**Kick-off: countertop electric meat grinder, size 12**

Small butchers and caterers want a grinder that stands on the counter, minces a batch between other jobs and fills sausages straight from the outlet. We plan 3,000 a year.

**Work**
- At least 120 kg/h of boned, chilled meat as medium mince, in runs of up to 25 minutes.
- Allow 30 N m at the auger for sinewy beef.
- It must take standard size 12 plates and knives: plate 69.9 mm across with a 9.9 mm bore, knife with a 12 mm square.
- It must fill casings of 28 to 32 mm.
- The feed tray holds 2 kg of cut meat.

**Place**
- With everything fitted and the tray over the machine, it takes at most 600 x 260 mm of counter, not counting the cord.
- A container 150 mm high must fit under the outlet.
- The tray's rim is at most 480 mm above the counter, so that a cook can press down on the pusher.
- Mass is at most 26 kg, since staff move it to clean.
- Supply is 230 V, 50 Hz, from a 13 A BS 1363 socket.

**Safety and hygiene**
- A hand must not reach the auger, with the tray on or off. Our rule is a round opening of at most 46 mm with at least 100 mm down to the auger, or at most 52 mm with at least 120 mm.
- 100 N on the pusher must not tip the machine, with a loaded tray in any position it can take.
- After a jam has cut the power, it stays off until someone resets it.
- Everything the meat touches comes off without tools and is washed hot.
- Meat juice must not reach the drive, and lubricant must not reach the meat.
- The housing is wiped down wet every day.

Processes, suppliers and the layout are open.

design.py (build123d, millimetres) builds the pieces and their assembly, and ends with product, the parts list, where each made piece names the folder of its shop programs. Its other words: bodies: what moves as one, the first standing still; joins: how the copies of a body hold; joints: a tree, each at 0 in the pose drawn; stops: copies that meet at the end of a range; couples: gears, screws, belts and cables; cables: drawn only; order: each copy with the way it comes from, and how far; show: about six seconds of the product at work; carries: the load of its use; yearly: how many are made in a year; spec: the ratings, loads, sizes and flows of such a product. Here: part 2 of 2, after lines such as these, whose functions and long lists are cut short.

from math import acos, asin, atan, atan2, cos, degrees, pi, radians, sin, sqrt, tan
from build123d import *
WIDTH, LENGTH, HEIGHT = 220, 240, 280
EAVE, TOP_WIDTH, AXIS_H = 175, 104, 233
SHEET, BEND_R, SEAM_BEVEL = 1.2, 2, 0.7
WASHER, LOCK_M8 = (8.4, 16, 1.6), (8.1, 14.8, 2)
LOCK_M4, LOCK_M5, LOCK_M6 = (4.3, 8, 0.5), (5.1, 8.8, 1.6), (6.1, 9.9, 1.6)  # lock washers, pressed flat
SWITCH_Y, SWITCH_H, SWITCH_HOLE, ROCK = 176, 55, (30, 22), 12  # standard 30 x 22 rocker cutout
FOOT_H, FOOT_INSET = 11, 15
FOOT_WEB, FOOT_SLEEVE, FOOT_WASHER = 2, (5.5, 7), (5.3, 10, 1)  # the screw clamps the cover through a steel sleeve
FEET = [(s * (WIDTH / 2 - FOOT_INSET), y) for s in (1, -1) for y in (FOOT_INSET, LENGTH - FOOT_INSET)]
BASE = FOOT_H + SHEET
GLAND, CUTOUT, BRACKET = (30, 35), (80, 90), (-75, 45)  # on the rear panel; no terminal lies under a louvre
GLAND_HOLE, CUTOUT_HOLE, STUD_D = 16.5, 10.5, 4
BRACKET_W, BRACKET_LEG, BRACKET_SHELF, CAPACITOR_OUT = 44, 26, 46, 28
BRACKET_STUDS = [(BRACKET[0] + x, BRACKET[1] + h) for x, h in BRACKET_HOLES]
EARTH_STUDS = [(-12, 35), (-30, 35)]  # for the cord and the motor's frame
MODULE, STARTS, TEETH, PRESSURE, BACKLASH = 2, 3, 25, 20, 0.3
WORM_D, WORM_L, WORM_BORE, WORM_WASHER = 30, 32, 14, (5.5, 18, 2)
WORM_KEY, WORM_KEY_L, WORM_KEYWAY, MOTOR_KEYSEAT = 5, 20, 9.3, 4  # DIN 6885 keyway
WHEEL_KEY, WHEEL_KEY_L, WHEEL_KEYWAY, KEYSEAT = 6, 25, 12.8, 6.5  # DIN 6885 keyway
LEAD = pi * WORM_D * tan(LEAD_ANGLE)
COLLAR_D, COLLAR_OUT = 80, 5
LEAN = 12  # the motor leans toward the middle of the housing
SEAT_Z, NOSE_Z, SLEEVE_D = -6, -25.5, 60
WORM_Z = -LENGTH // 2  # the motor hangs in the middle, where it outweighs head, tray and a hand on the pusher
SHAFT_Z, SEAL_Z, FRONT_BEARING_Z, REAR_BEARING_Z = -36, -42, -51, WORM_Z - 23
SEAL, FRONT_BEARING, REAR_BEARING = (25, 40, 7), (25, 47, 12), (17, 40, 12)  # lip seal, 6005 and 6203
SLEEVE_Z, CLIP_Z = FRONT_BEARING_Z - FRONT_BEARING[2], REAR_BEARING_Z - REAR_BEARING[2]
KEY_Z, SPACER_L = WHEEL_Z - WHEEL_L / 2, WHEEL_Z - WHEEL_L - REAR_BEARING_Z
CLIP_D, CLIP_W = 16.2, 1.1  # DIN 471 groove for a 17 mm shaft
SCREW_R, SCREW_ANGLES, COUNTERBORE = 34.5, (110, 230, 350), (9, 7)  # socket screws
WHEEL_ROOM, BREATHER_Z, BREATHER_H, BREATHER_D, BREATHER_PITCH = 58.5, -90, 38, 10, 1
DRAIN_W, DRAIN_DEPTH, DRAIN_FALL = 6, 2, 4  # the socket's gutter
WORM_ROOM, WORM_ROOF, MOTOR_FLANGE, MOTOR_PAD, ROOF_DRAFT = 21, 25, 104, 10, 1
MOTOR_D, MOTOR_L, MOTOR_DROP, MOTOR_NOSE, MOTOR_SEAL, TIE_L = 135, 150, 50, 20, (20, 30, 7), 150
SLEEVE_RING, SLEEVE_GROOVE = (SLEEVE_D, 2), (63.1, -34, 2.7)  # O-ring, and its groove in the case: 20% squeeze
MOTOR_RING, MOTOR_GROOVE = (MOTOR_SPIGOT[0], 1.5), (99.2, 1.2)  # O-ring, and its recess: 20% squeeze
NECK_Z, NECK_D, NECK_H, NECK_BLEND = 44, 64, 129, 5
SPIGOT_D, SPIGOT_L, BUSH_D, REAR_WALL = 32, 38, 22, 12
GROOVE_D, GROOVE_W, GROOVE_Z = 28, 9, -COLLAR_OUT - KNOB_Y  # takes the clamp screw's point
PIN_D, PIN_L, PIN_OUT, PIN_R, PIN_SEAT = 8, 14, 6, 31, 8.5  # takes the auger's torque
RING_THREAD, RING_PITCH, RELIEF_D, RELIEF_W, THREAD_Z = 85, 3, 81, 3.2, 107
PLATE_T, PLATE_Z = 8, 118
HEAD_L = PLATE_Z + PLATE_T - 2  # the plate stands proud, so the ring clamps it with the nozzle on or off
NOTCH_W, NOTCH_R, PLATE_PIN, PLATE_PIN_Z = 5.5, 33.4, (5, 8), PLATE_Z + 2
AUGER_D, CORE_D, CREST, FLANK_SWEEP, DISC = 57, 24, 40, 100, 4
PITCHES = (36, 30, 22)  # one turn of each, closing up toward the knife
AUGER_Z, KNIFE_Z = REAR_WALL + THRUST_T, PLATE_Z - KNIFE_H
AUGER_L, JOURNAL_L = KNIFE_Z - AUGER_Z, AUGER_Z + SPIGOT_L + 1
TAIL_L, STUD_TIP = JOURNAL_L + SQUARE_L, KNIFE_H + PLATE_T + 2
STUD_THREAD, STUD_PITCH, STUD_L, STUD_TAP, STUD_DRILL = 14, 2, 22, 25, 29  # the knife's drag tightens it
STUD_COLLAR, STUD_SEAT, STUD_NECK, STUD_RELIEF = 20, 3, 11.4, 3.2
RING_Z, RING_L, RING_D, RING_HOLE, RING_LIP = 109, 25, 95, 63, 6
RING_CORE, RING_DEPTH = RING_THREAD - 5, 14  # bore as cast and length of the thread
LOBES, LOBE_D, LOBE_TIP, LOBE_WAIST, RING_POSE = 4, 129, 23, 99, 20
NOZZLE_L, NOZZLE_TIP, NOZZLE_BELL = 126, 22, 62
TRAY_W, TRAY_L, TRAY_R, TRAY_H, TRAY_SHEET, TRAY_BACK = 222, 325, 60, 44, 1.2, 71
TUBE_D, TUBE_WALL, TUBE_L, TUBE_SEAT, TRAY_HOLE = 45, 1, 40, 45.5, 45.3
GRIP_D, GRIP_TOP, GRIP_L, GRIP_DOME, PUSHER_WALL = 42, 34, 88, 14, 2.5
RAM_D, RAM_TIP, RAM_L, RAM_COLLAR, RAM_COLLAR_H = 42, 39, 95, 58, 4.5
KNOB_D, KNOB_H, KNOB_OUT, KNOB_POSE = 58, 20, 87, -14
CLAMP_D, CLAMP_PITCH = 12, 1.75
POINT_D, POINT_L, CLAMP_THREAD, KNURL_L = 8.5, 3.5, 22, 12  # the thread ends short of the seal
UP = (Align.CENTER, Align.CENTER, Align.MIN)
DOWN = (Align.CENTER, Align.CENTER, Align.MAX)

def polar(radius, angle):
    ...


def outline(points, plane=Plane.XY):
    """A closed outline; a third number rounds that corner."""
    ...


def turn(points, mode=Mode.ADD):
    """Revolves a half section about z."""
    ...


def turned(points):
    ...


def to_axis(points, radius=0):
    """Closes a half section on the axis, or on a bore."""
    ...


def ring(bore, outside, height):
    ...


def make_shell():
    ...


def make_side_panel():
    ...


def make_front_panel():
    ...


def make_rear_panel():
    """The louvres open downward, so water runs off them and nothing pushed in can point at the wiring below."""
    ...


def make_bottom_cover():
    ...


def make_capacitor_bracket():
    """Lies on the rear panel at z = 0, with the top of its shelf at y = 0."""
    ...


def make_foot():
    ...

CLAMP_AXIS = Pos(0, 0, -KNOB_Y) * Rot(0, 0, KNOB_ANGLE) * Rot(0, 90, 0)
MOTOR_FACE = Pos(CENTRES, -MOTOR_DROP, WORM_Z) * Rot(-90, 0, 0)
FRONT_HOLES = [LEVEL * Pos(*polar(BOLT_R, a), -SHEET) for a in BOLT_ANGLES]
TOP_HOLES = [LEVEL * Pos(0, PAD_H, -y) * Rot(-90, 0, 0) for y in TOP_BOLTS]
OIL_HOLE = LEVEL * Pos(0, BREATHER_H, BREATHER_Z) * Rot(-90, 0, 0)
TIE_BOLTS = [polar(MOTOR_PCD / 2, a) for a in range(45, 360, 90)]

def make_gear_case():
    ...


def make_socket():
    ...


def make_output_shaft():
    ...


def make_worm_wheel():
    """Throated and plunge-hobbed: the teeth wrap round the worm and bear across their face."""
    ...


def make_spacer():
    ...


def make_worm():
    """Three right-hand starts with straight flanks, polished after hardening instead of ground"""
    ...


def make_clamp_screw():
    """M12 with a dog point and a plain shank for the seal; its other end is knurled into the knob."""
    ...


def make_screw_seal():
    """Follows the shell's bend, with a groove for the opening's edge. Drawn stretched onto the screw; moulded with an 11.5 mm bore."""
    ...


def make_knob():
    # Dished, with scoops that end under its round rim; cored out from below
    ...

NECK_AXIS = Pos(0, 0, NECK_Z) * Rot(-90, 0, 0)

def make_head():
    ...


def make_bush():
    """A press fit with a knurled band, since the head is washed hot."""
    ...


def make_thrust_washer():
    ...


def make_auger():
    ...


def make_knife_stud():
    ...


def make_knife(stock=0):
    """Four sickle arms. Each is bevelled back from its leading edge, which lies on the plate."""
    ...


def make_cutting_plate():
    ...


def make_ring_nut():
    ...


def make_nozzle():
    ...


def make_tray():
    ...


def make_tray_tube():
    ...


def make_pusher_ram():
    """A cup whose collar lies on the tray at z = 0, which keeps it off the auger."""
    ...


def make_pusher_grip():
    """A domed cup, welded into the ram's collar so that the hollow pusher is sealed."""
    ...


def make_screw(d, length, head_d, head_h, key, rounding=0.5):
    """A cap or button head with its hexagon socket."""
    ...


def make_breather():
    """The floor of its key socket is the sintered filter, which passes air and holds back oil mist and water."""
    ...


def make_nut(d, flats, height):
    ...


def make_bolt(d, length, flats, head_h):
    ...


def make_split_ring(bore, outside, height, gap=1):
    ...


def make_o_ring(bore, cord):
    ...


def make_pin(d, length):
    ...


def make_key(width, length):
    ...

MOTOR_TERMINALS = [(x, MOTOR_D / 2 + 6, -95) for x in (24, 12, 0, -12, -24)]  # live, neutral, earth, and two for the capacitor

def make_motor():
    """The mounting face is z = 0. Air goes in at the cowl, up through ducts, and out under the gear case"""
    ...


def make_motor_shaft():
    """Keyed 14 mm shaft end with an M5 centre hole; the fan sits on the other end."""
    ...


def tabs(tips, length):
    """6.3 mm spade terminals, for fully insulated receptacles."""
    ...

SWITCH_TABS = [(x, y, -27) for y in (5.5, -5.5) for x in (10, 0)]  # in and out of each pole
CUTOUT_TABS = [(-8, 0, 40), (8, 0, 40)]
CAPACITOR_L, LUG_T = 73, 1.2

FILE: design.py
def make_switch():
    with BuildPart() as part:
        Box(SWITCH_HOLE[0] + 3, SWITCH_HOLE[1] + 4, 2.5, align=UP)
        chamfer(part.edges().group_by(Axis.Z)[-1], 1)
        Box(SWITCH_HOLE[0] - 0.2, SWITCH_HOLE[1] - 0.2, 18, align=DOWN)
        barb = SWITCH_HOLE[0] / 2 + 0.4
        extrude(outline([(-barb, -SHEET), (1 - barb, -9), (barb - 1, -9), (barb, -SHEET)], Plane.XZ), 5, both=True)
        with Locations((0, 0, -4)):
            Box(25, 19.4, 10, align=UP, mode=Mode.SUBTRACT)
        tabs(SWITCH_TABS, -9)
    return part.part


def make_rocker():
    """Pivots about y; its underside meets the switch's floor at on and at off."""
    keel = -4 / cos(radians(ROCK))
    heel = keel + 11.5 * tan(radians(ROCK))
    with BuildPart() as part:
        extrude(outline([(0, keel, 4), (11.5, heel), (10.5, 6), (0, 4.5, 25), (-10.5, 6), (-11.5, heel)], Plane.XZ), 9.5, both=True)
    return part.part


def make_cutout():
    """The body lies on the panel at z = 0; threaded neck and reset button point out."""
    with BuildPart() as part:
        Box(29, 14, 31, align=UP)
        Cylinder(10 / 2, 10, align=DOWN)
        Cylinder(6 / 2, 15, align=DOWN)
        tabs(CUTOUT_TABS, 9)
    return part.part


def make_capacitor():
    """A potted can; its two leads are moulded into the top."""
    return turned(to_axis([(4, -10), (4, 0), (21, 0, 2), (21, CAPACITOR_L, 2)]))


def make_gland():
    with BuildPart() as part:
        add(make_nut(8, 19, 3.5))
        turn(to_axis([(8, -8), (8, 0), (7.6, 0), (7.6, 5.5), (10.6, 5.5), (10.6, 19), (7.6, 25)], 4))
    return part.part


def make_earth_lug():
    with BuildPart() as part:
        add(ring(4.3, 9, LUG_T))
        with Locations((7, 0, 0)):
            Box(8, 4, LUG_T, align=UP)
        with Locations((13, 0, 0)):
            Box(8, 5, 5, align=UP)
    return part.part


def make_plug():
    with BuildPart() as part:
        extrude(outline([(-25, 0, 6), (25, 0, 6), (25, 25, 10), (12, 48, 8), (-12, 48, 8), (-25, 25, 10)]), 21)
        with Locations((-11.1, 14, 21), (11.1, 14, 21)):
            Box(6.35, 4, 17.7, align=UP)
        with Locations((0, 36.2, 21)):
            Box(4, 8, 22.7, align=UP)
    return part.part


# Where the groups stand in the product.
HOUSING = Pos(0, 0, BASE)
DRIVE = HOUSING * Pos(0, 0, AXIS_H) * Rot(90, 0, 0)
CASE = DRIVE * Rot(0, 0, -LEAN)
MOTOR = CASE * MOTOR_FACE
ROTOR = MOTOR * Rot(0, 0, -LEAN * TEETH / STARTS)
HEAD = DRIVE * Pos(0, 0, COLLAR_OUT)
NECK_TOP = HEAD * NECK_AXIS * Pos(0, 0, NECK_H)
CLAMP = DRIVE * CLAMP_AXIS
SWITCH = HOUSING * Plane.YZ.offset(WIDTH / 2).location * Pos(SWITCH_Y, SWITCH_H)
CASE_BOLTS = [CASE * hole * Pos(0, 0, SHEET) for hole in FRONT_HOLES + TOP_HOLES]
SOCKET_SCREWS = [DRIVE * Pos(*polar(SCREW_R, a), COLLAR_OUT - COUNTERBORE[1]) for a in SCREW_ANGLES]
WORM_SCREW = MOTOR * Pos(0, 0, MOTOR_DROP + WORM_L / 2)
TIE_SEATS = [MOTOR * Pos(x, y, MOTOR_PAD - TIE_L) * Rot(180, 0, 0) for x, y in TIE_BOLTS]
FOOT_SCREWS = [Pos(x, y, FOOT_H - FOOT_WEB) * Rot(180, 0, 0) for x, y in FEET]
PLUG = Pos(-70, LENGTH + 90, 0) * Rot(0, 0, 90)


def on_rear(place, depth=0):
    """On the inside of the rear panel, with z pointing into the housing."""
    return HOUSING * Pos(place[0], LENGTH - SHEET - depth, place[1]) * Rot(90, 0, 0)


def at(frame, point=(0, 0, 0)):
    return list((frame * Pos(*point)).position)


def way(frame, direction=(0, 0, 1)):
    return list(Vector(at(frame, direction)) - frame.position)


CAPACITOR = on_rear(BRACKET, CAPACITOR_OUT) * Rot(-90, 0, 0)
UNDER_SHELF = CAPACITOR * Pos(0, 0, -SHEET) * Rot(180, 0, 0)
EARTH_LUGS = [on_rear(place) * Rot(0, 0, 90) for place in EARTH_STUDS]

if __name__ == "__main__":
    bolt, top_bolt = (make_bolt(8, length, 13, 5.3) for length in (20, 16))
    washer, foot_sleeve = ring(*WASHER), ring(*FOOT_SLEEVE, FOOT_WEB)
    lock_m5, lock_m6, lock_m8 = (make_split_ring(*sizes) for sizes in (LOCK_M5, LOCK_M6, LOCK_M8))
    foot, foot_washer, foot_screw = make_foot(), ring(*FOOT_WASHER), make_screw(5, 12, 9.5, 2.75, 3, 2.3)
    clinch_nut = turned(to_axis([(3.2, -0.9), (3.2, 0), (4.35, 0), (4.35, 2)], 2.5))
    stud, small_nut = turned(to_axis([(2, 0), (2, 9.5), (1.55, 10)])), make_nut(STUD_D, 7, 3.2)
    lock_nut = small_nut + turned(to_axis([(3.3, 3.2), (2.8, 5)], STUD_D / 2))
    cap_screw, tie_bolt = make_screw(5, 16, 8.5, 5, 4), make_screw(6, TIE_L, 10, 6, 5)
    assembly = Compound(children=[
        HOUSING * Pos(0, SHEET) * make_shell(),  # Shell-1
        HOUSING * Pos(0, SHEET) * make_side_panel(),  # Side panel-1
        HOUSING * Rot(90, 0, 0) * make_front_panel(),  # Front panel-1
        HOUSING * Pos(0, LENGTH) * Rot(90, 180, 0) * make_rear_panel(),  # Rear panel-1
        Pos(0, 0, FOOT_H) * make_bottom_cover(),  # Bottom cover-1
        *[HOUSING * Pos(x, y, SHEET) * clinch_nut for x, y in FEET],  # Clinch nut
        *[Pos(x, y) * foot for x, y in FEET],  # Foot
        *[Pos(x, y, FOOT_H - FOOT_WEB) * foot_sleeve for x, y in FEET],  # Foot sleeve
        *[place * foot_washer for place in FOOT_SCREWS],  # Foot washer
        *[place * Pos(0, 0, FOOT_WASHER[2]) * lock_m5 for place in FOOT_SCREWS],  # Foot lock washer
        *[place * Pos(0, 0, FOOT_WASHER[2] + LOCK_M5[2]) * foot_screw for place in FOOT_SCREWS],  # Foot screw
        CASE * make_gear_case(),  # Gear case-1
        *[place * washer for place in CASE_BOLTS],  # Washer
        *[place * Pos(0, 0, WASHER[2]) * lock_m8 for place in CASE_BOLTS[:3]],  # Lock washer
        *[place * Pos(0, 0, WASHER[2] + LOCK_M8[2]) * bolt for place in CASE_BOLTS[:3]],  # Case bolt
        *[place * Pos(0, 0, WASHER[2]) * top_bolt for place in CASE_BOLTS[3:]],  # Top bolt
        CASE * OIL_HOLE * make_breather(),  # Breather plug-1
        DRIVE * make_socket(),  # Socket-1

        DRIVE * Pos(0, 0, SLEEVE_GROOVE[1] + SLEEVE_GROOVE[2] / 2) * make_o_ring(*SLEEVE_RING),  # Socket O-ring-1
        *[place * lock_m5 for place in SOCKET_SCREWS],  # Socket lock washer
        *[place * Pos(0, 0, LOCK_M5[2]) * cap_screw for place in SOCKET_SCREWS],  # Socket screw
        DRIVE * Pos(0, 0, SEAL_Z - SEAL[2]) * ring(*SEAL),  # Output seal-1
        DRIVE * make_output_shaft(),  # Output shaft-1
        DRIVE * Pos(0, 0, SLEEVE_Z) * ring(FRONT_BEARING[0], 32, FRONT_BEARING[2]),  # Front bearing inner ring-1
        DRIVE * Pos(0, 0, SLEEVE_Z) * ring(32.2, *FRONT_BEARING[1:]),  # Front bearing outer ring-1
        DRIVE * Pos(KEYSEAT, 0, KEY_Z) * make_key(WHEEL_KEY, WHEEL_KEY_L),  # Wheel key-1
        DRIVE * Pos(0, 0, WORM_Z) * make_worm_wheel(),  # Worm wheel-1
        DRIVE * Pos(0, 0, REAR_BEARING_Z) * make_spacer(),  # Spacer-1
        DRIVE * Pos(0, 0, CLIP_Z) * ring(REAR_BEARING[0], 24.4, REAR_BEARING[2]),  # Rear bearing inner ring-1
        DRIVE * Pos(0, 0, CLIP_Z) * ring(24.6, *REAR_BEARING[1:]),  # Rear bearing outer ring-1
        DRIVE * Pos(0, 0, CLIP_Z - 1) * make_split_ring(CLIP_D, 21, 1, 3),  # Circlip-1
        MOTOR * make_motor(),  # Motor-1
        MOTOR * Pos(0, 0, MOTOR_GROOVE[1] / 2) * make_o_ring(*MOTOR_RING),  # Motor O-ring-1
        ROTOR * make_motor_shaft(),  # Motor shaft-1
        MOTOR * Pos(0, 0, MOTOR_NOSE - MOTOR_SEAL[2]) * ring(*MOTOR_SEAL),  # Motor seal-1
        ROTOR * Pos(MOTOR_KEYSEAT, 0, MOTOR_DROP) * make_key(WORM_KEY, WORM_KEY_L),  # Worm key-1
        ROTOR * Pos(0, 0, MOTOR_DROP) * make_worm(),  # Worm-1
        WORM_SCREW * ring(*WORM_WASHER),  # Worm washer-1
        WORM_SCREW * Pos(0, 0, WORM_WASHER[2]) * lock_m5,  # Worm lock washer-1
        WORM_SCREW * Pos(0, 0, WORM_WASHER[2] + LOCK_M5[2]) * make_bolt(5, 16, 8, 3.5),  # Worm screw-1
        *[place * lock_m6 for place in TIE_SEATS],  # Tie lock washer
        *[place * Pos(0, 0, LOCK_M6[2]) * tie_bolt for place in TIE_SEATS],  # Tie bolt
        HOUSING * Pos(0, SHEET) * make_screw_seal(),  # Screw seal-1
        CLAMP * Pos(0, 0, GROOVE_D / 2) * make_clamp_screw(),  # Clamp screw-1
        CLAMP * Pos(0, 0, KNOB_OUT) * Rot(0, 0, KNOB_POSE) * make_knob(),  # Knob-1
        HEAD * make_head(),  # Head-1
        HEAD * Pos(0, 0, -SPIGOT_L) * make_bush(),  # Bush-1
        HEAD * Pos(0, PIN_R, -PIN_OUT) * make_pin(PIN_D, PIN_L),  # Locating pin-1
        HEAD * Pos(0, RELIEF_D / 2, PLATE_PIN_Z) * Rot(90, 0, 0) * make_pin(*PLATE_PIN),  # Plate pin-1
        HEAD * Pos(0, 0, REAR_WALL) * make_thrust_washer(),  # Thrust washer-1
        HEAD * Pos(0, 0, AUGER_Z) * make_auger(),  # Auger-1
        HEAD * Pos(0, 0, KNIFE_Z) * make_knife_stud(),  # Knife stud-1
        HEAD * Pos(0, 0, KNIFE_Z) * make_knife(),  # Knife-1
        HEAD * Pos(0, 0, PLATE_Z) * make_cutting_plate(),  # Cutting plate-1
        HEAD * Pos(0, 0, PLATE_Z + PLATE_T) * make_nozzle(),  # Nozzle-1
        HEAD * Pos(0, 0, RING_Z) * Rot(0, 0, RING_POSE) * make_ring_nut(),  # Ring nut-1
        NECK_TOP * Pos(0, TRAY_BACK) * make_tray(),  # Tray-1
        NECK_TOP * Pos(0, 0, TRAY_SHEET - TUBE_L) * make_tray_tube(),  # Tray tube-1
        NECK_TOP * Pos(0, 0, TRAY_SHEET) * make_pusher_ram(),  # Pusher ram-1
        NECK_TOP * Pos(0, 0, TRAY_SHEET + PUSHER_WALL) * make_pusher_grip(),  # Pusher grip-1
        SWITCH * make_switch(),  # Switch-1
        SWITCH * Rot(0, -ROCK, 0) * make_rocker(),  # Rocker-1
        on_rear(CUTOUT) * make_cutout(),  # Overload cutout-1
        on_rear(CUTOUT, -SHEET - 5) * make_nut(10, 16, 5),  # Cutout nut-1
        on_rear(GLAND, -SHEET) * Rot(180, 0, 0) * make_gland(),  # Cable gland-1
        on_rear(GLAND) * make_nut(16, 24, 8),  # Gland nut-1
        *[on_rear(place, -SHEET) * stud for place in EARTH_STUDS],  # Earth stud
        *[place * make_earth_lug() for place in EARTH_LUGS],  # Earth lug
        *[place * Pos(0, 0, LUG_T) * ring(*LOCK_M4) for place in EARTH_LUGS],  # Earth lock washer
        *[place * Pos(0, 0, LUG_T + LOCK_M4[2]) * small_nut for place in EARTH_LUGS],  # Earth nut
        *[on_rear(place, -SHEET) * stud for place in BRACKET_STUDS],  # Bracket stud
        on_rear(BRACKET) * make_capacitor_bracket(),  # Capacitor bracket-1
        *[on_rear(place, SHEET) * lock_nut for place in BRACKET_STUDS],  # Bracket nut
        CAPACITOR * make_capacitor(),  # Capacitor-1
        UNDER_SHELF * lock_m8,  # Capacitor lock washer-1
        UNDER_SHELF * Pos(0, 0, LOCK_M8[2]) * make_nut(8, 13, 4),  # Capacitor nut-1
        PLUG * make_plug(),  # Mains plug-1
    ])

STAINLESS, HARD_STAINLESS = "stainless steel 304", "stainless steel 420"
# The worm sits on the motor's shaft, so the motor is the worm-drive build, whose upper bearing takes the 1.4 kN of thrust.
MOTOR_NAME = ("induction motor 230 V 750 W 1400 rpm, capacitor run, class F, S2 30 min, with cowled fan, self-holding thermal "
              "protector, and a 6304 drive-end bearing located both ways for 3 kN of thrust")
SWITCH_NAME = "double-pole on-off rocker switch 250 V 16 A, for a 30 x 22 cutout"
FORWARD, BACK, ABOVE, BELOW, LEFT, RIGHT = [0, -1, 0], [0, 1, 0], [0, 0, 1], [0, 0, -1], [-1, 0, 0], [1, 0, 0]
KNOB_FREE, KNOB_OFF, RING_OFF = -2 * 360, -8 * 360, -6 * 360
STRIP_DOWN = {"ring": RING_OFF, "nozzle": PLATE_T, "plate": PLATE_T + 3, "knife": STUD_TIP + 1, "auger": TAIL_L + HEAD_L}


def made(folder, material=STAINLESS, finish="stainless steel", **more):
    return {"folder": folder, "material": material, "finish": finish, **more}


def bought(name, material="steel", finish="zinc steel", **more):
    return {"bought": name, "material": material, "finish": finish, **more}


def stainless(name, material=STAINLESS):
    return bought(name, material, "stainless steel")


def thread(male, d, pitch, place, start, end):
    return {"male": male, "d": d, "pitch": pitch, "from": at(place, (0, 0, start)), "to": at(place, (0, 0, end))}


def joint(name, kind, on, moves, place, axis, **more):
    return {"name": name, "type": kind, "on": on, "moves": moves, "at": place, "axis": axis, **more}


def under_ring(name, on, z):
    """Slides out forward for washing, once all that lies in front of it is off."""
    in_front = dict(list(STRIP_DOWN.items())[:list(STRIP_DOWN).index(name)])
    return joint(name, "slide", on, name, at(HEAD, (0, 0, z)), FORWARD, range=[0, STRIP_DOWN[name]], comes_out=True,
                 after=in_front, holds_by=["Ring nut-1", "Nozzle-1"])


def each(name, count):
    return [f"{name}-{k + 1}" for k in range(count)]


def put(copies, side, travel, **more):
    return {"put": [copies] if isinstance(copies, str) else copies, "from": side, "travel": travel, **more}


def lead(colour, *points, d=2.5):
    """Out of one terminal, through any places on the way, and into another."""
    *run, (end, outward) = points
    return {"d": d, "finish": f"{colour} rubber", "through": [["frame", *point] for point in (*run, (end, [-v for v in outward]))]}


def terminals(frame, tips, outward=(0, 0, 1)):
    return [(at(frame, tip), way(frame, outward)) for tip in tips]


REAR_STUDS = each("Earth stud", 2) + each("Bracket stud", 2)
cord_outside, cord_end = terminals(on_rear(GLAND), [(0, 0, -30), (0, 0, 16)])
cutout_in, cutout_out = terminals(on_rear(CUTOUT), CUTOUT_TABS)
live_in, live_out, neutral_in, neutral_out = terminals(SWITCH, SWITCH_TABS, BELOW)
motor_live, motor_neutral, motor_earth, *auxiliary = terminals(MOTOR, MOTOR_TERMINALS, BELOW)
capacitor_leads = terminals(CAPACITOR, [(x, 0, CAPACITOR_L) for x in (-7, 7)])
cord_lug, motor_lug = (terminals(lug, [(17, 0, 2.5)], RIGHT)[0] for lug in EARTH_LUGS)

product = {
    "name": "Electric meat grinder",
    "yearly": 3000,
    "pieces": {
        "Shell": made("shell"),
        "Side panel": made("side_panel"),
        "Front panel": made("front_panel"),
        "Rear panel": made("rear_panel"),
        "Bottom cover": made("bottom_cover"),
        "Capacitor bracket": made("capacitor_bracket"),
        "Foot": made("foot", "rubber NBR", "black rubber"),
        "Gear case": made("gear_case", "aluminium A380", "aluminium"),
        "Socket": made("socket", threads=[thread(False, CLAMP_D, CLAMP_PITCH, CLAMP_AXIS, SLEEVE_D / 2, SPIGOT_D / 2)]),
        "Output shaft": made("output_shaft", HARD_STAINLESS),
        "Worm wheel": made("worm_wheel", "phosphor bronze", "bronze"),
        "Spacer": made("spacer", "mild steel S235", "steel"),
        "Worm": made("worm", "case-hardening steel 16MnCr5", "blackened steel"),
        "Clamp screw": made("clamp_screw", "stainless steel 303",
                            threads=[thread(True, CLAMP_D, CLAMP_PITCH, Pos(), POINT_L, CLAMP_THREAD)]),
        "Knob": made("knob", "bakelite", "black plastic"),
        "Screw seal": made("screw_seal", "rubber NBR", "black rubber", flexible=True),
        "Head": made("head", threads=[thread(True, RING_THREAD, RING_PITCH, Pos(), HEAD_L, THREAD_Z + RELIEF_W)]),
        "Bush": made("bush", "phosphor bronze", "bronze"),
        "Thrust washer": made("thrust_washer", "PA6", "white plastic"),
        "Auger": made("auger", threads=[thread(False, STUD_THREAD, STUD_PITCH, Pos(0, 0, AUGER_L), -STUD_SEAT, -STUD_TAP)]),
        "Knife stud": made("knife_stud", HARD_STAINLESS,
                           threads=[thread(True, STUD_THREAD, STUD_PITCH, Pos(), -STUD_L, -STUD_SEAT - STUD_RELIEF)]),
        "Knife": made("knife", HARD_STAINLESS),
        "Cutting plate": made("cutting_plate", HARD_STAINLESS),
        "Nozzle": made("nozzle", "PP", "white plastic"),
        "Ring nut": made("ring_nut", threads=[thread(False, RING_THREAD, RING_PITCH, Pos(), 0, RING_DEPTH)]),
        "Tray": made("tray"),
        "Tray tube": made("tray_tube"),
        "Pusher ram": made("pusher_ram", "PP", "white plastic"),
        "Pusher grip": made("pusher_grip", "PP", "white plastic"),
        "Clinch nut": stainless("CLINCH M5", HARD_STAINLESS),
        "Foot sleeve": stainless("compression limiter 5.5 x 7 x 2"),
        "Foot washer": stainless("ISO7089 M5"),
        "Foot screw": stainless("ISO7380 M5x12"),
        "Washer": stainless("ISO7089 M8"),
        "Lock washer": stainless("split lock washer DIN 127, size 8"),
        **{f"{use} lock washer": stainless(f"split lock washer DIN 7980, size {d}")
           for use, d in (("Foot", 5), ("Socket", 5), ("Worm", 5), ("Tie", 6))},
        "Case bolt": stainless("ISO4017 M8x20"),
        "Top bolt": stainless("ISO4017 M8x16"),
        "Breather plug": bought("gearbox breather plug M10 x 1, with sintered filter and captive sealing ring", "brass", "brass",
                                threads=[thread(True, BREATHER_D, BREATHER_PITCH, Pos(), 0, -8)]),
        "Socket screw": stainless("ISO4762 M5x16"),
        "Locating pin": stainless("grooved pin DIN 1472 8 x 14"),
        "Plate pin": stainless("grooved pin DIN 1473 5 x 8"),
        "Socket O-ring": bought("ORING 60x2", "rubber NBR", "black rubber"),
        "Motor O-ring": bought("ORING 95x1.5", "rubber NBR", "black rubber"),
        "Output seal": bought("radial lip seal 25 x 40 x 7", "rubber NBR", "black rubber"),
        "Motor seal": bought("radial lip seal 20 x 30 x 7", "rubber NBR", "black rubber"),
        "Front bearing inner ring": bought("ball bearing 6005-2RS", finish="steel"),
        "Front bearing outer ring": bought("ball bearing 6005-2RS", finish="steel"),
        "Rear bearing inner ring": bought("ball bearing 6203-2RS", finish="steel"),
        "Rear bearing outer ring": bought("ball bearing 6203-2RS", finish="steel"),
        "Wheel key": bought("parallel key DIN 6885 A 6 x 6 x 25", finish="steel"),
        "Worm key": bought("parallel key DIN 6885 A 5 x 5 x 20", finish="steel"),
        "Circlip": bought("circlip DIN 471 17 x 1", "spring steel", "blackened steel", flexible=True),
        "Motor": bought(MOTOR_NAME, finish="dark grey paint", grams=9500),
        "Motor shaft": bought(MOTOR_NAME, finish="steel", grams=600,
                              threads=[thread(False, 5, 0.8, Pos(0, 0, MOTOR_DROP + WORM_L / 2 - 1), 0, -15)]),
        "Worm washer": bought("large washer DIN 440 5.5 x 18 x 2"),
        "Worm screw": {"bought": "ISO4017 M5x16"},
        "Tie bolt": {"bought": "ISO4762 M6x150"},
        "Switch": bought(SWITCH_NAME, "PA6 V0", "black plastic"),
        "Rocker": bought(SWITCH_NAME, "PC V0", "#e0301e plastic"),
        "Overload cutout": bought("thermal circuit breaker 250 V 6 A, hand reset", "bakelite", "black plastic",
                                  threads=[thread(True, 10, 1, Pos(), 0, -10)]),
        "Cutout nut": {"bought": "ISO4035 M10x1"},
        "Cable gland": {"bought": "GLAND M16", "finish": "black plastic"},
        "Gland nut": {"bought": "ISO4035 M16x1.5"},
        "Earth stud": stainless("STUD M4x10", HARD_STAINLESS),
        "Earth lug": bought("crimp ring terminal for a 4 mm stud", "copper", "tin"),
        "Earth lock washer": stainless("toothed lock washer DIN 6797 A 4.3"),
        "Earth nut": {"bought": "ISO4032 M4"},
        "Bracket stud": stainless("STUD M4x10", HARD_STAINLESS),
        "Bracket nut": {"bought": "ISO10511 M4"},
        "Capacitor": bought("run capacitor 25 uF 450 V, potted, with stud and two insulated leads", "PP V0", "white plastic",
                            threads=[thread(True, 8, 1.25, Pos(), 0, -10)]),
        "Capacitor lock washer": stainless("split lock washer DIN 127, size 8"),
        "Capacitor nut": {"bought": "ISO4035 M8"},
        "Mains plug": bought("mains plug BS 1363 with a 13 A fuse, on a 3 x 1.0 mm2 cord", "PVC", "black plastic"),
    },

    "bodies": {
        "frame": ["Shell-1"],
        "rotor": ["Motor shaft-1", "Worm key-1", "Worm-1", "Worm washer-1", "Worm lock washer-1", "Worm screw-1"],
        "output": ["Output shaft-1", "Wheel key-1", "Worm wheel-1", "Spacer-1", "Circlip-1",
                   "Front bearing inner ring-1", "Rear bearing inner ring-1"],
        "head": ["Head-1", "Bush-1", "Locating pin-1", "Plate pin-1", "Thrust washer-1"],  # the washer lies loose
        "plate": ["Cutting plate-1"],
        "nozzle": ["Nozzle-1"],
        "auger": ["Auger-1", "Knife stud-1"],
        "knife": ["Knife-1"],
        "ring": ["Ring nut-1"],
        "knob": ["Clamp screw-1", "Knob-1"],
        "tray": ["Tray-1", "Tray tube-1"],
        "pusher": ["Pusher ram-1", "Pusher grip-1"],
        "rocker": ["Rocker-1"],
    },
    "joins": [
        ["Side panel-1", "Shell-1", "weld"],  # TIG, as are the end panels and the tray's tube
        *[[end, wall, "weld"] for end in ("Front panel-1", "Rear panel-1") for wall in ("Shell-1", "Side panel-1")],
        ["Tray tube-1", "Tray-1", "weld"],
        ["Pusher grip-1", "Pusher ram-1", "weld"],  # spin-welded; the rim that melts away is left out
        ["Knob-1", "Clamp screw-1", "overmould"],
        ["Switch-1", "Shell-1", "snap"],
        ["Screw seal-1", "Shell-1", "snap"],
        *[[nut, "Shell-1" if x > 0 else "Side panel-1", "press"] for nut, (x, y) in zip(each("Clinch nut", 4), FEET)],
        *[[stud, "Rear panel-1", "press"] for stud in REAR_STUDS],
        *[[copy, "Head-1", "press"] for copy in ("Bush-1", "Locating pin-1", "Plate pin-1")],
        *[[f"{end} bearing inner ring-1", "Output shaft-1", "press"] for end in ("Front", "Rear")],
        ["Output seal-1", "Socket-1", "press"],
        ["Motor seal-1", "Motor-1", "press"],
    ],
    "joints": [
        joint("motor", "hinge", "frame", "rotor", at(MOTOR), way(MOTOR, BELOW)),
        joint("output", "hinge", "frame", "output", at(DRIVE, (0, 0, WORM_Z)), FORWARD),
        joint("clamp", "screw", "frame", "knob", at(CLAMP), way(CLAMP, BELOW), pitch=CLAMP_PITCH, range=[KNOB_OFF, 0], comes_out=True),
        # The head also comes off whole, with auger, knife, plate and ring in it
        joint("head", "slide", "frame", "head", at(HEAD), FORWARD, range=[0, TAIL_L], comes_out=True,
              after={"clamp": KNOB_FREE, **STRIP_DOWN}, holds_by=["Clamp screw-1", "Head-1"]),
        # The ring presses nozzle, plate, knife, auger and thrust washer against the head's rear wall.
        joint("ring", "screw", "head", "ring", at(HEAD, (0, 0, RING_Z)), BACK, pitch=RING_PITCH, range=[RING_OFF, 0], comes_out=True),
        under_ring("auger", "output", AUGER_Z),  # its square tail slides in the output shaft, and it runs in bush and plate
        under_ring("knife", "auger", KNIFE_Z),
        under_ring("plate", "head", PLATE_Z),
        under_ring("nozzle", "plate", PLATE_Z + PLATE_T),
        joint("tray", "turn-slide", "head", "tray", at(NECK_TOP), ABOVE, range=[0, RAM_L], loose=True),  # it swivels all round
        joint("pusher", "slide", "tray", "pusher", at(NECK_TOP), ABOVE, range=[0, RAM_L + 5], loose=True),  # it turns too
        joint("switch", "hinge", "frame", "rocker", at(SWITCH), ABOVE, range=[0, 2 * ROCK], holds_by=["Switch-1", "Rocker-1"]),
    ],
    "stops": [
        {"joint": "clamp", "at": 0, "between": ["Clamp screw-1", "Head-1"]},
        {"joint": "head", "at": 0, "between": ["Head-1", "Socket-1"]},
        {"joint": "auger", "at": 0, "between": ["Auger-1", "Thrust washer-1"]},
        {"joint": "knife", "at": 0, "between": ["Knife-1", "Knife stud-1"]},
        {"joint": "ring", "at": 0, "between": ["Ring nut-1", "Nozzle-1"]},
        {"joint": "plate", "at": 0, "between": ["Cutting plate-1", "Knife-1"]},
        {"joint": "nozzle", "at": 0, "between": ["Nozzle-1", "Cutting plate-1"]},
        {"joint": "tray.slide", "at": 0, "between": ["Tray-1", "Head-1"]},
        {"joint": "pusher", "at": 0, "between": ["Pusher ram-1", "Tray-1"]},
        *[{"joint": "switch", "at": angle, "between": ["Rocker-1", "Switch-1"]} for angle in (0, 2 * ROCK)],
    ],
    "couples": [
        {"follows": "output", "drive": "motor", "ratio": STARTS / TEETH, "between": ["Worm wheel-1", "Worm-1"], "starts": STARTS},
    ],

    "cables": [
        lead("black", (at(PLUG, (0, 0, 10)), RIGHT), cord_outside, (cord_end[0], BACK), d=8),
        # Live: cord, cutout, switch, motor. The cutout is reset by hand, so nothing restarts after a jam.
        lead("brown", cord_end, (at(on_rear((48, 75), 42)), ABOVE), cutout_in),
        lead("brown", cutout_out, live_in),
        lead("brown", live_out, (at(on_rear((52, 50), 42)), [-1, 1, 0]), motor_live),
        # Neutral: cord, switch, motor.
        lead("blue", cord_end, neutral_in),
        lead("blue", neutral_out, (at(on_rear((48, 42), 42)), [-1, 1, 0]), motor_neutral),
        # Earth: cord, housing, motor frame. Cover, gear case, socket and head are screwed on, bare metal to bare metal.
        lead("green", cord_end, (at(on_rear((0, 65), 16)), [-1, 1, 1]), cord_lug),
        lead("green", motor_lug, (at(on_rear((-18, 62), 22)), [1, -1, -1]), motor_earth),
        # The capacitor lies in series with the auxiliary winding.
        *[lead("red", start, (at(on_rear((x, 100), 26)), BELOW), end)
          for x, start, end in zip((-38, -44), capacitor_leads, auxiliary)],
    ],
    "order": [
        {"put": ["Shell-1"]},
        put(each("Clinch nut", 4)[:2], ABOVE, 10),
        {"group": "side", "steps": [{"put": ["Side panel-1"]}, put(each("Clinch nut", 4)[2:], ABOVE, 10)]},
        put("@side", LEFT, 40),
        put("Front panel-1", FORWARD, 20),
        {"group": "rear", "steps": [{"put": ["Rear panel-1"]}, put(REAR_STUDS, BACK, 20)]},
        put("@rear", BACK, 20),  # then the housing is welded and polished
        # The electrics go in and are wired while the housing is still empty.
        put(["Switch-1", "Rocker-1"], RIGHT, 35),
        {"put": ["Overload cutout-1"], "path": [[0, -20, 0], [-30, 0, 0], [0, 0, -120]]},
        put("Cutout nut-1", BACK, 20),
        put("Cable gland-1", BACK, 15),
        put("Gland nut-1", FORWARD, 15),
        put("Mains plug-1", ABOVE, 20),  # it comes on its cord, which is fed through the gland and clamped there
        *[put(each(name, 2), FORWARD, 15) for name in ("Earth lug", "Earth lock washer", "Earth nut")],
        {"group": "capacitor", "steps": [
            {"put": ["Capacitor bracket-1"]},
            put("Capacitor-1", ABOVE, 15),
            *[put(copy, BELOW, 30) for copy in ("Capacitor lock washer-1", "Capacitor nut-1")]]},
        *[{"put": copies, "path": [[0, -12, 0], [20, 0, 0], [0, 0, -140]]} for copies in (["@capacitor"], each("Bracket nut", 2))],
        {"group": "shaft", "steps": [
            {"put": ["Output shaft-1"]},
            put(["Front bearing inner ring-1", "Front bearing outer ring-1"], FORWARD, 40),
            put("Wheel key-1", RIGHT, 20),
            put("Worm wheel-1", BACK, 60),
            put("Spacer-1", BACK, 30),
            put(["Rear bearing inner ring-1", "Rear bearing outer ring-1"], BACK, 30),
            put("Circlip-1", BACK, 10)]},
        {"group": "socket", "steps": [{"put": ["Socket-1"]}, put("Output seal-1", BACK, 30)]},
        {"group": "motor", "steps": [
            {"put": ["Motor-1", "Motor shaft-1"]},
            put(["Motor seal-1", "Motor O-ring-1"], way(MOTOR), 70),
            put("Worm key-1", way(ROTOR, (1, 0, 0)), 20),
            *[put(copy, way(MOTOR), 40) for copy in ("Worm-1", "Worm washer-1", "Worm lock washer-1", "Worm screw-1")]]},
        {"group": "drive", "steps": [
            {"put": ["Gear case-1"]},
            put("Socket O-ring-1", FORWARD, 40),  # folded and laid into its groove
            put("@shaft", FORWARD, 170),
            put("@socket", FORWARD, 70),
            *[put(each(name, 3), FORWARD, 30) for name in ("Socket lock washer", "Socket screw")],
            put("@motor", way(MOTOR, BELOW), 80, lead=LEAD, at=at(MOTOR)),
            *[put(each(name, 4), way(MOTOR, BELOW), 175) for name in ("Tie lock washer", "Tie bolt")],
            # The case is filled for life with 0.12 l of food-grade synthetic gear oil, VG 320, which stands up to the mesh.
            put("Breather plug-1", ABOVE, 20)]},
        {"put": ["@drive"], "path": [[0, 8, 0], [-17, 0, -80], [0, 0, -220]]},
        *[put(each(name, 3), FORWARD, 25) for name in ("Washer", "Lock washer", "Case bolt")],
        put(each("Washer", 5)[3:], ABOVE, 25),
        put(each("Top bolt", 2), ABOVE, 25),  # set in locking thread sealant
        put("Bottom cover-1", BELOW, 20),
        *[put(each(name, 4), BELOW, 25) for name in ("Foot", "Foot sleeve", "Foot washer", "Foot lock washer", "Foot screw")],
        put("Screw seal-1", way(CLAMP), 25),  # its inner lip is folded through the opening
        {"group": "head", "steps": [
            {"put": ["Head-1"]},
            put("Bush-1", BACK, 55),
            put("Locating pin-1", BACK, 50),
            put("Plate pin-1", ABOVE, 15)]},
        put("@head", FORWARD, 45),
        {"group": "knob", "steps": [{"put": ["Clamp screw-1"]}, put("Knob-1", way(CLAMP), 20)]},  # moulded on
        put("@knob", way(CLAMP), 65),
        {"group": "auger", "steps": [{"put": ["Auger-1"]}, put("Knife stud-1", FORWARD, 20), put("Thrust washer-1", BACK, 80)]},
        put("@auger", FORWARD, 195),
        put("Knife-1", FORWARD, 30),
        put("Cutting plate-1", FORWARD, 20),
        put("Nozzle-1", FORWARD, 20),
        put("Ring nut-1", FORWARD, 150),
        {"group": "tray", "steps": [{"put": ["Tray-1"]}, put("Tray tube-1", BELOW, 10)]},
        put("@tray", ABOVE, 45),
        {"group": "pusher", "steps": [{"put": ["Pusher ram-1"]}, put("Pusher grip-1", ABOVE, 10)]},
        put("@pusher", ABOVE, 145),
    ],
    "show": [
        {"move": {"pusher": 90}, "seconds": 0.8},
        {"move": {"switch": 2 * ROCK}, "seconds": 0.4},
        {"move": {"motor": 6000, "pusher": 0}, "seconds": 2, "steady": True},
        {"move": {"motor": 9000, "pusher": 90}, "seconds": 1, "steady": True},
        {"move": {"motor": 15000, "pusher": 0}, "seconds": 2, "steady": True},
        {"move": {"switch": 0}, "seconds": 0.4},
    ],
    "carries": [{"on": ["Tray-1"], "newtons": 25}, {"on": ["Pusher grip-1"], "newtons": 100}],
    "spec": {
        # Mincing takes about 25 N m at the auger. At full load the motor draws 5 A and gives 5.1 N m, which is 35 N m there.
        "volts": 230, "watts": 750, "grams": 23000,
        "work": [{"drive": "motor", "by": "motor", "out": "output", "travel": 360 * STARTS / TEETH, "newtons": 25000, "rated": 5100}],
        "loads": [{"joint": "output", "newton_metres": 35},
                  {"on": "Tray-1", "newtons": 100, "way": BELOW, "at": at(NECK_TOP, (0, TRAY_BACK, TRAY_SHEET))}],
        "flows": [{"of": "minced meat", "in": at(HEAD, (0, AUGER_D / 2 - 4, NECK_Z + PITCHES[1] / 2)),
                   "out": at(HEAD, (0, 0, PLATE_Z + NOZZLE_L - NOZZLE_TIP)), "bore": 5},
                  {"of": "meat juice", "in": at(DRIVE, (0, 1 - SPIGOT_D / 2, SEAL_Z + 2)),
                   "out": at(DRIVE, (0, 4 - COLLAR_D / 2, COLLAR_OUT - DRAIN_DEPTH / 2)), "bore": 1.5}],
    },
}
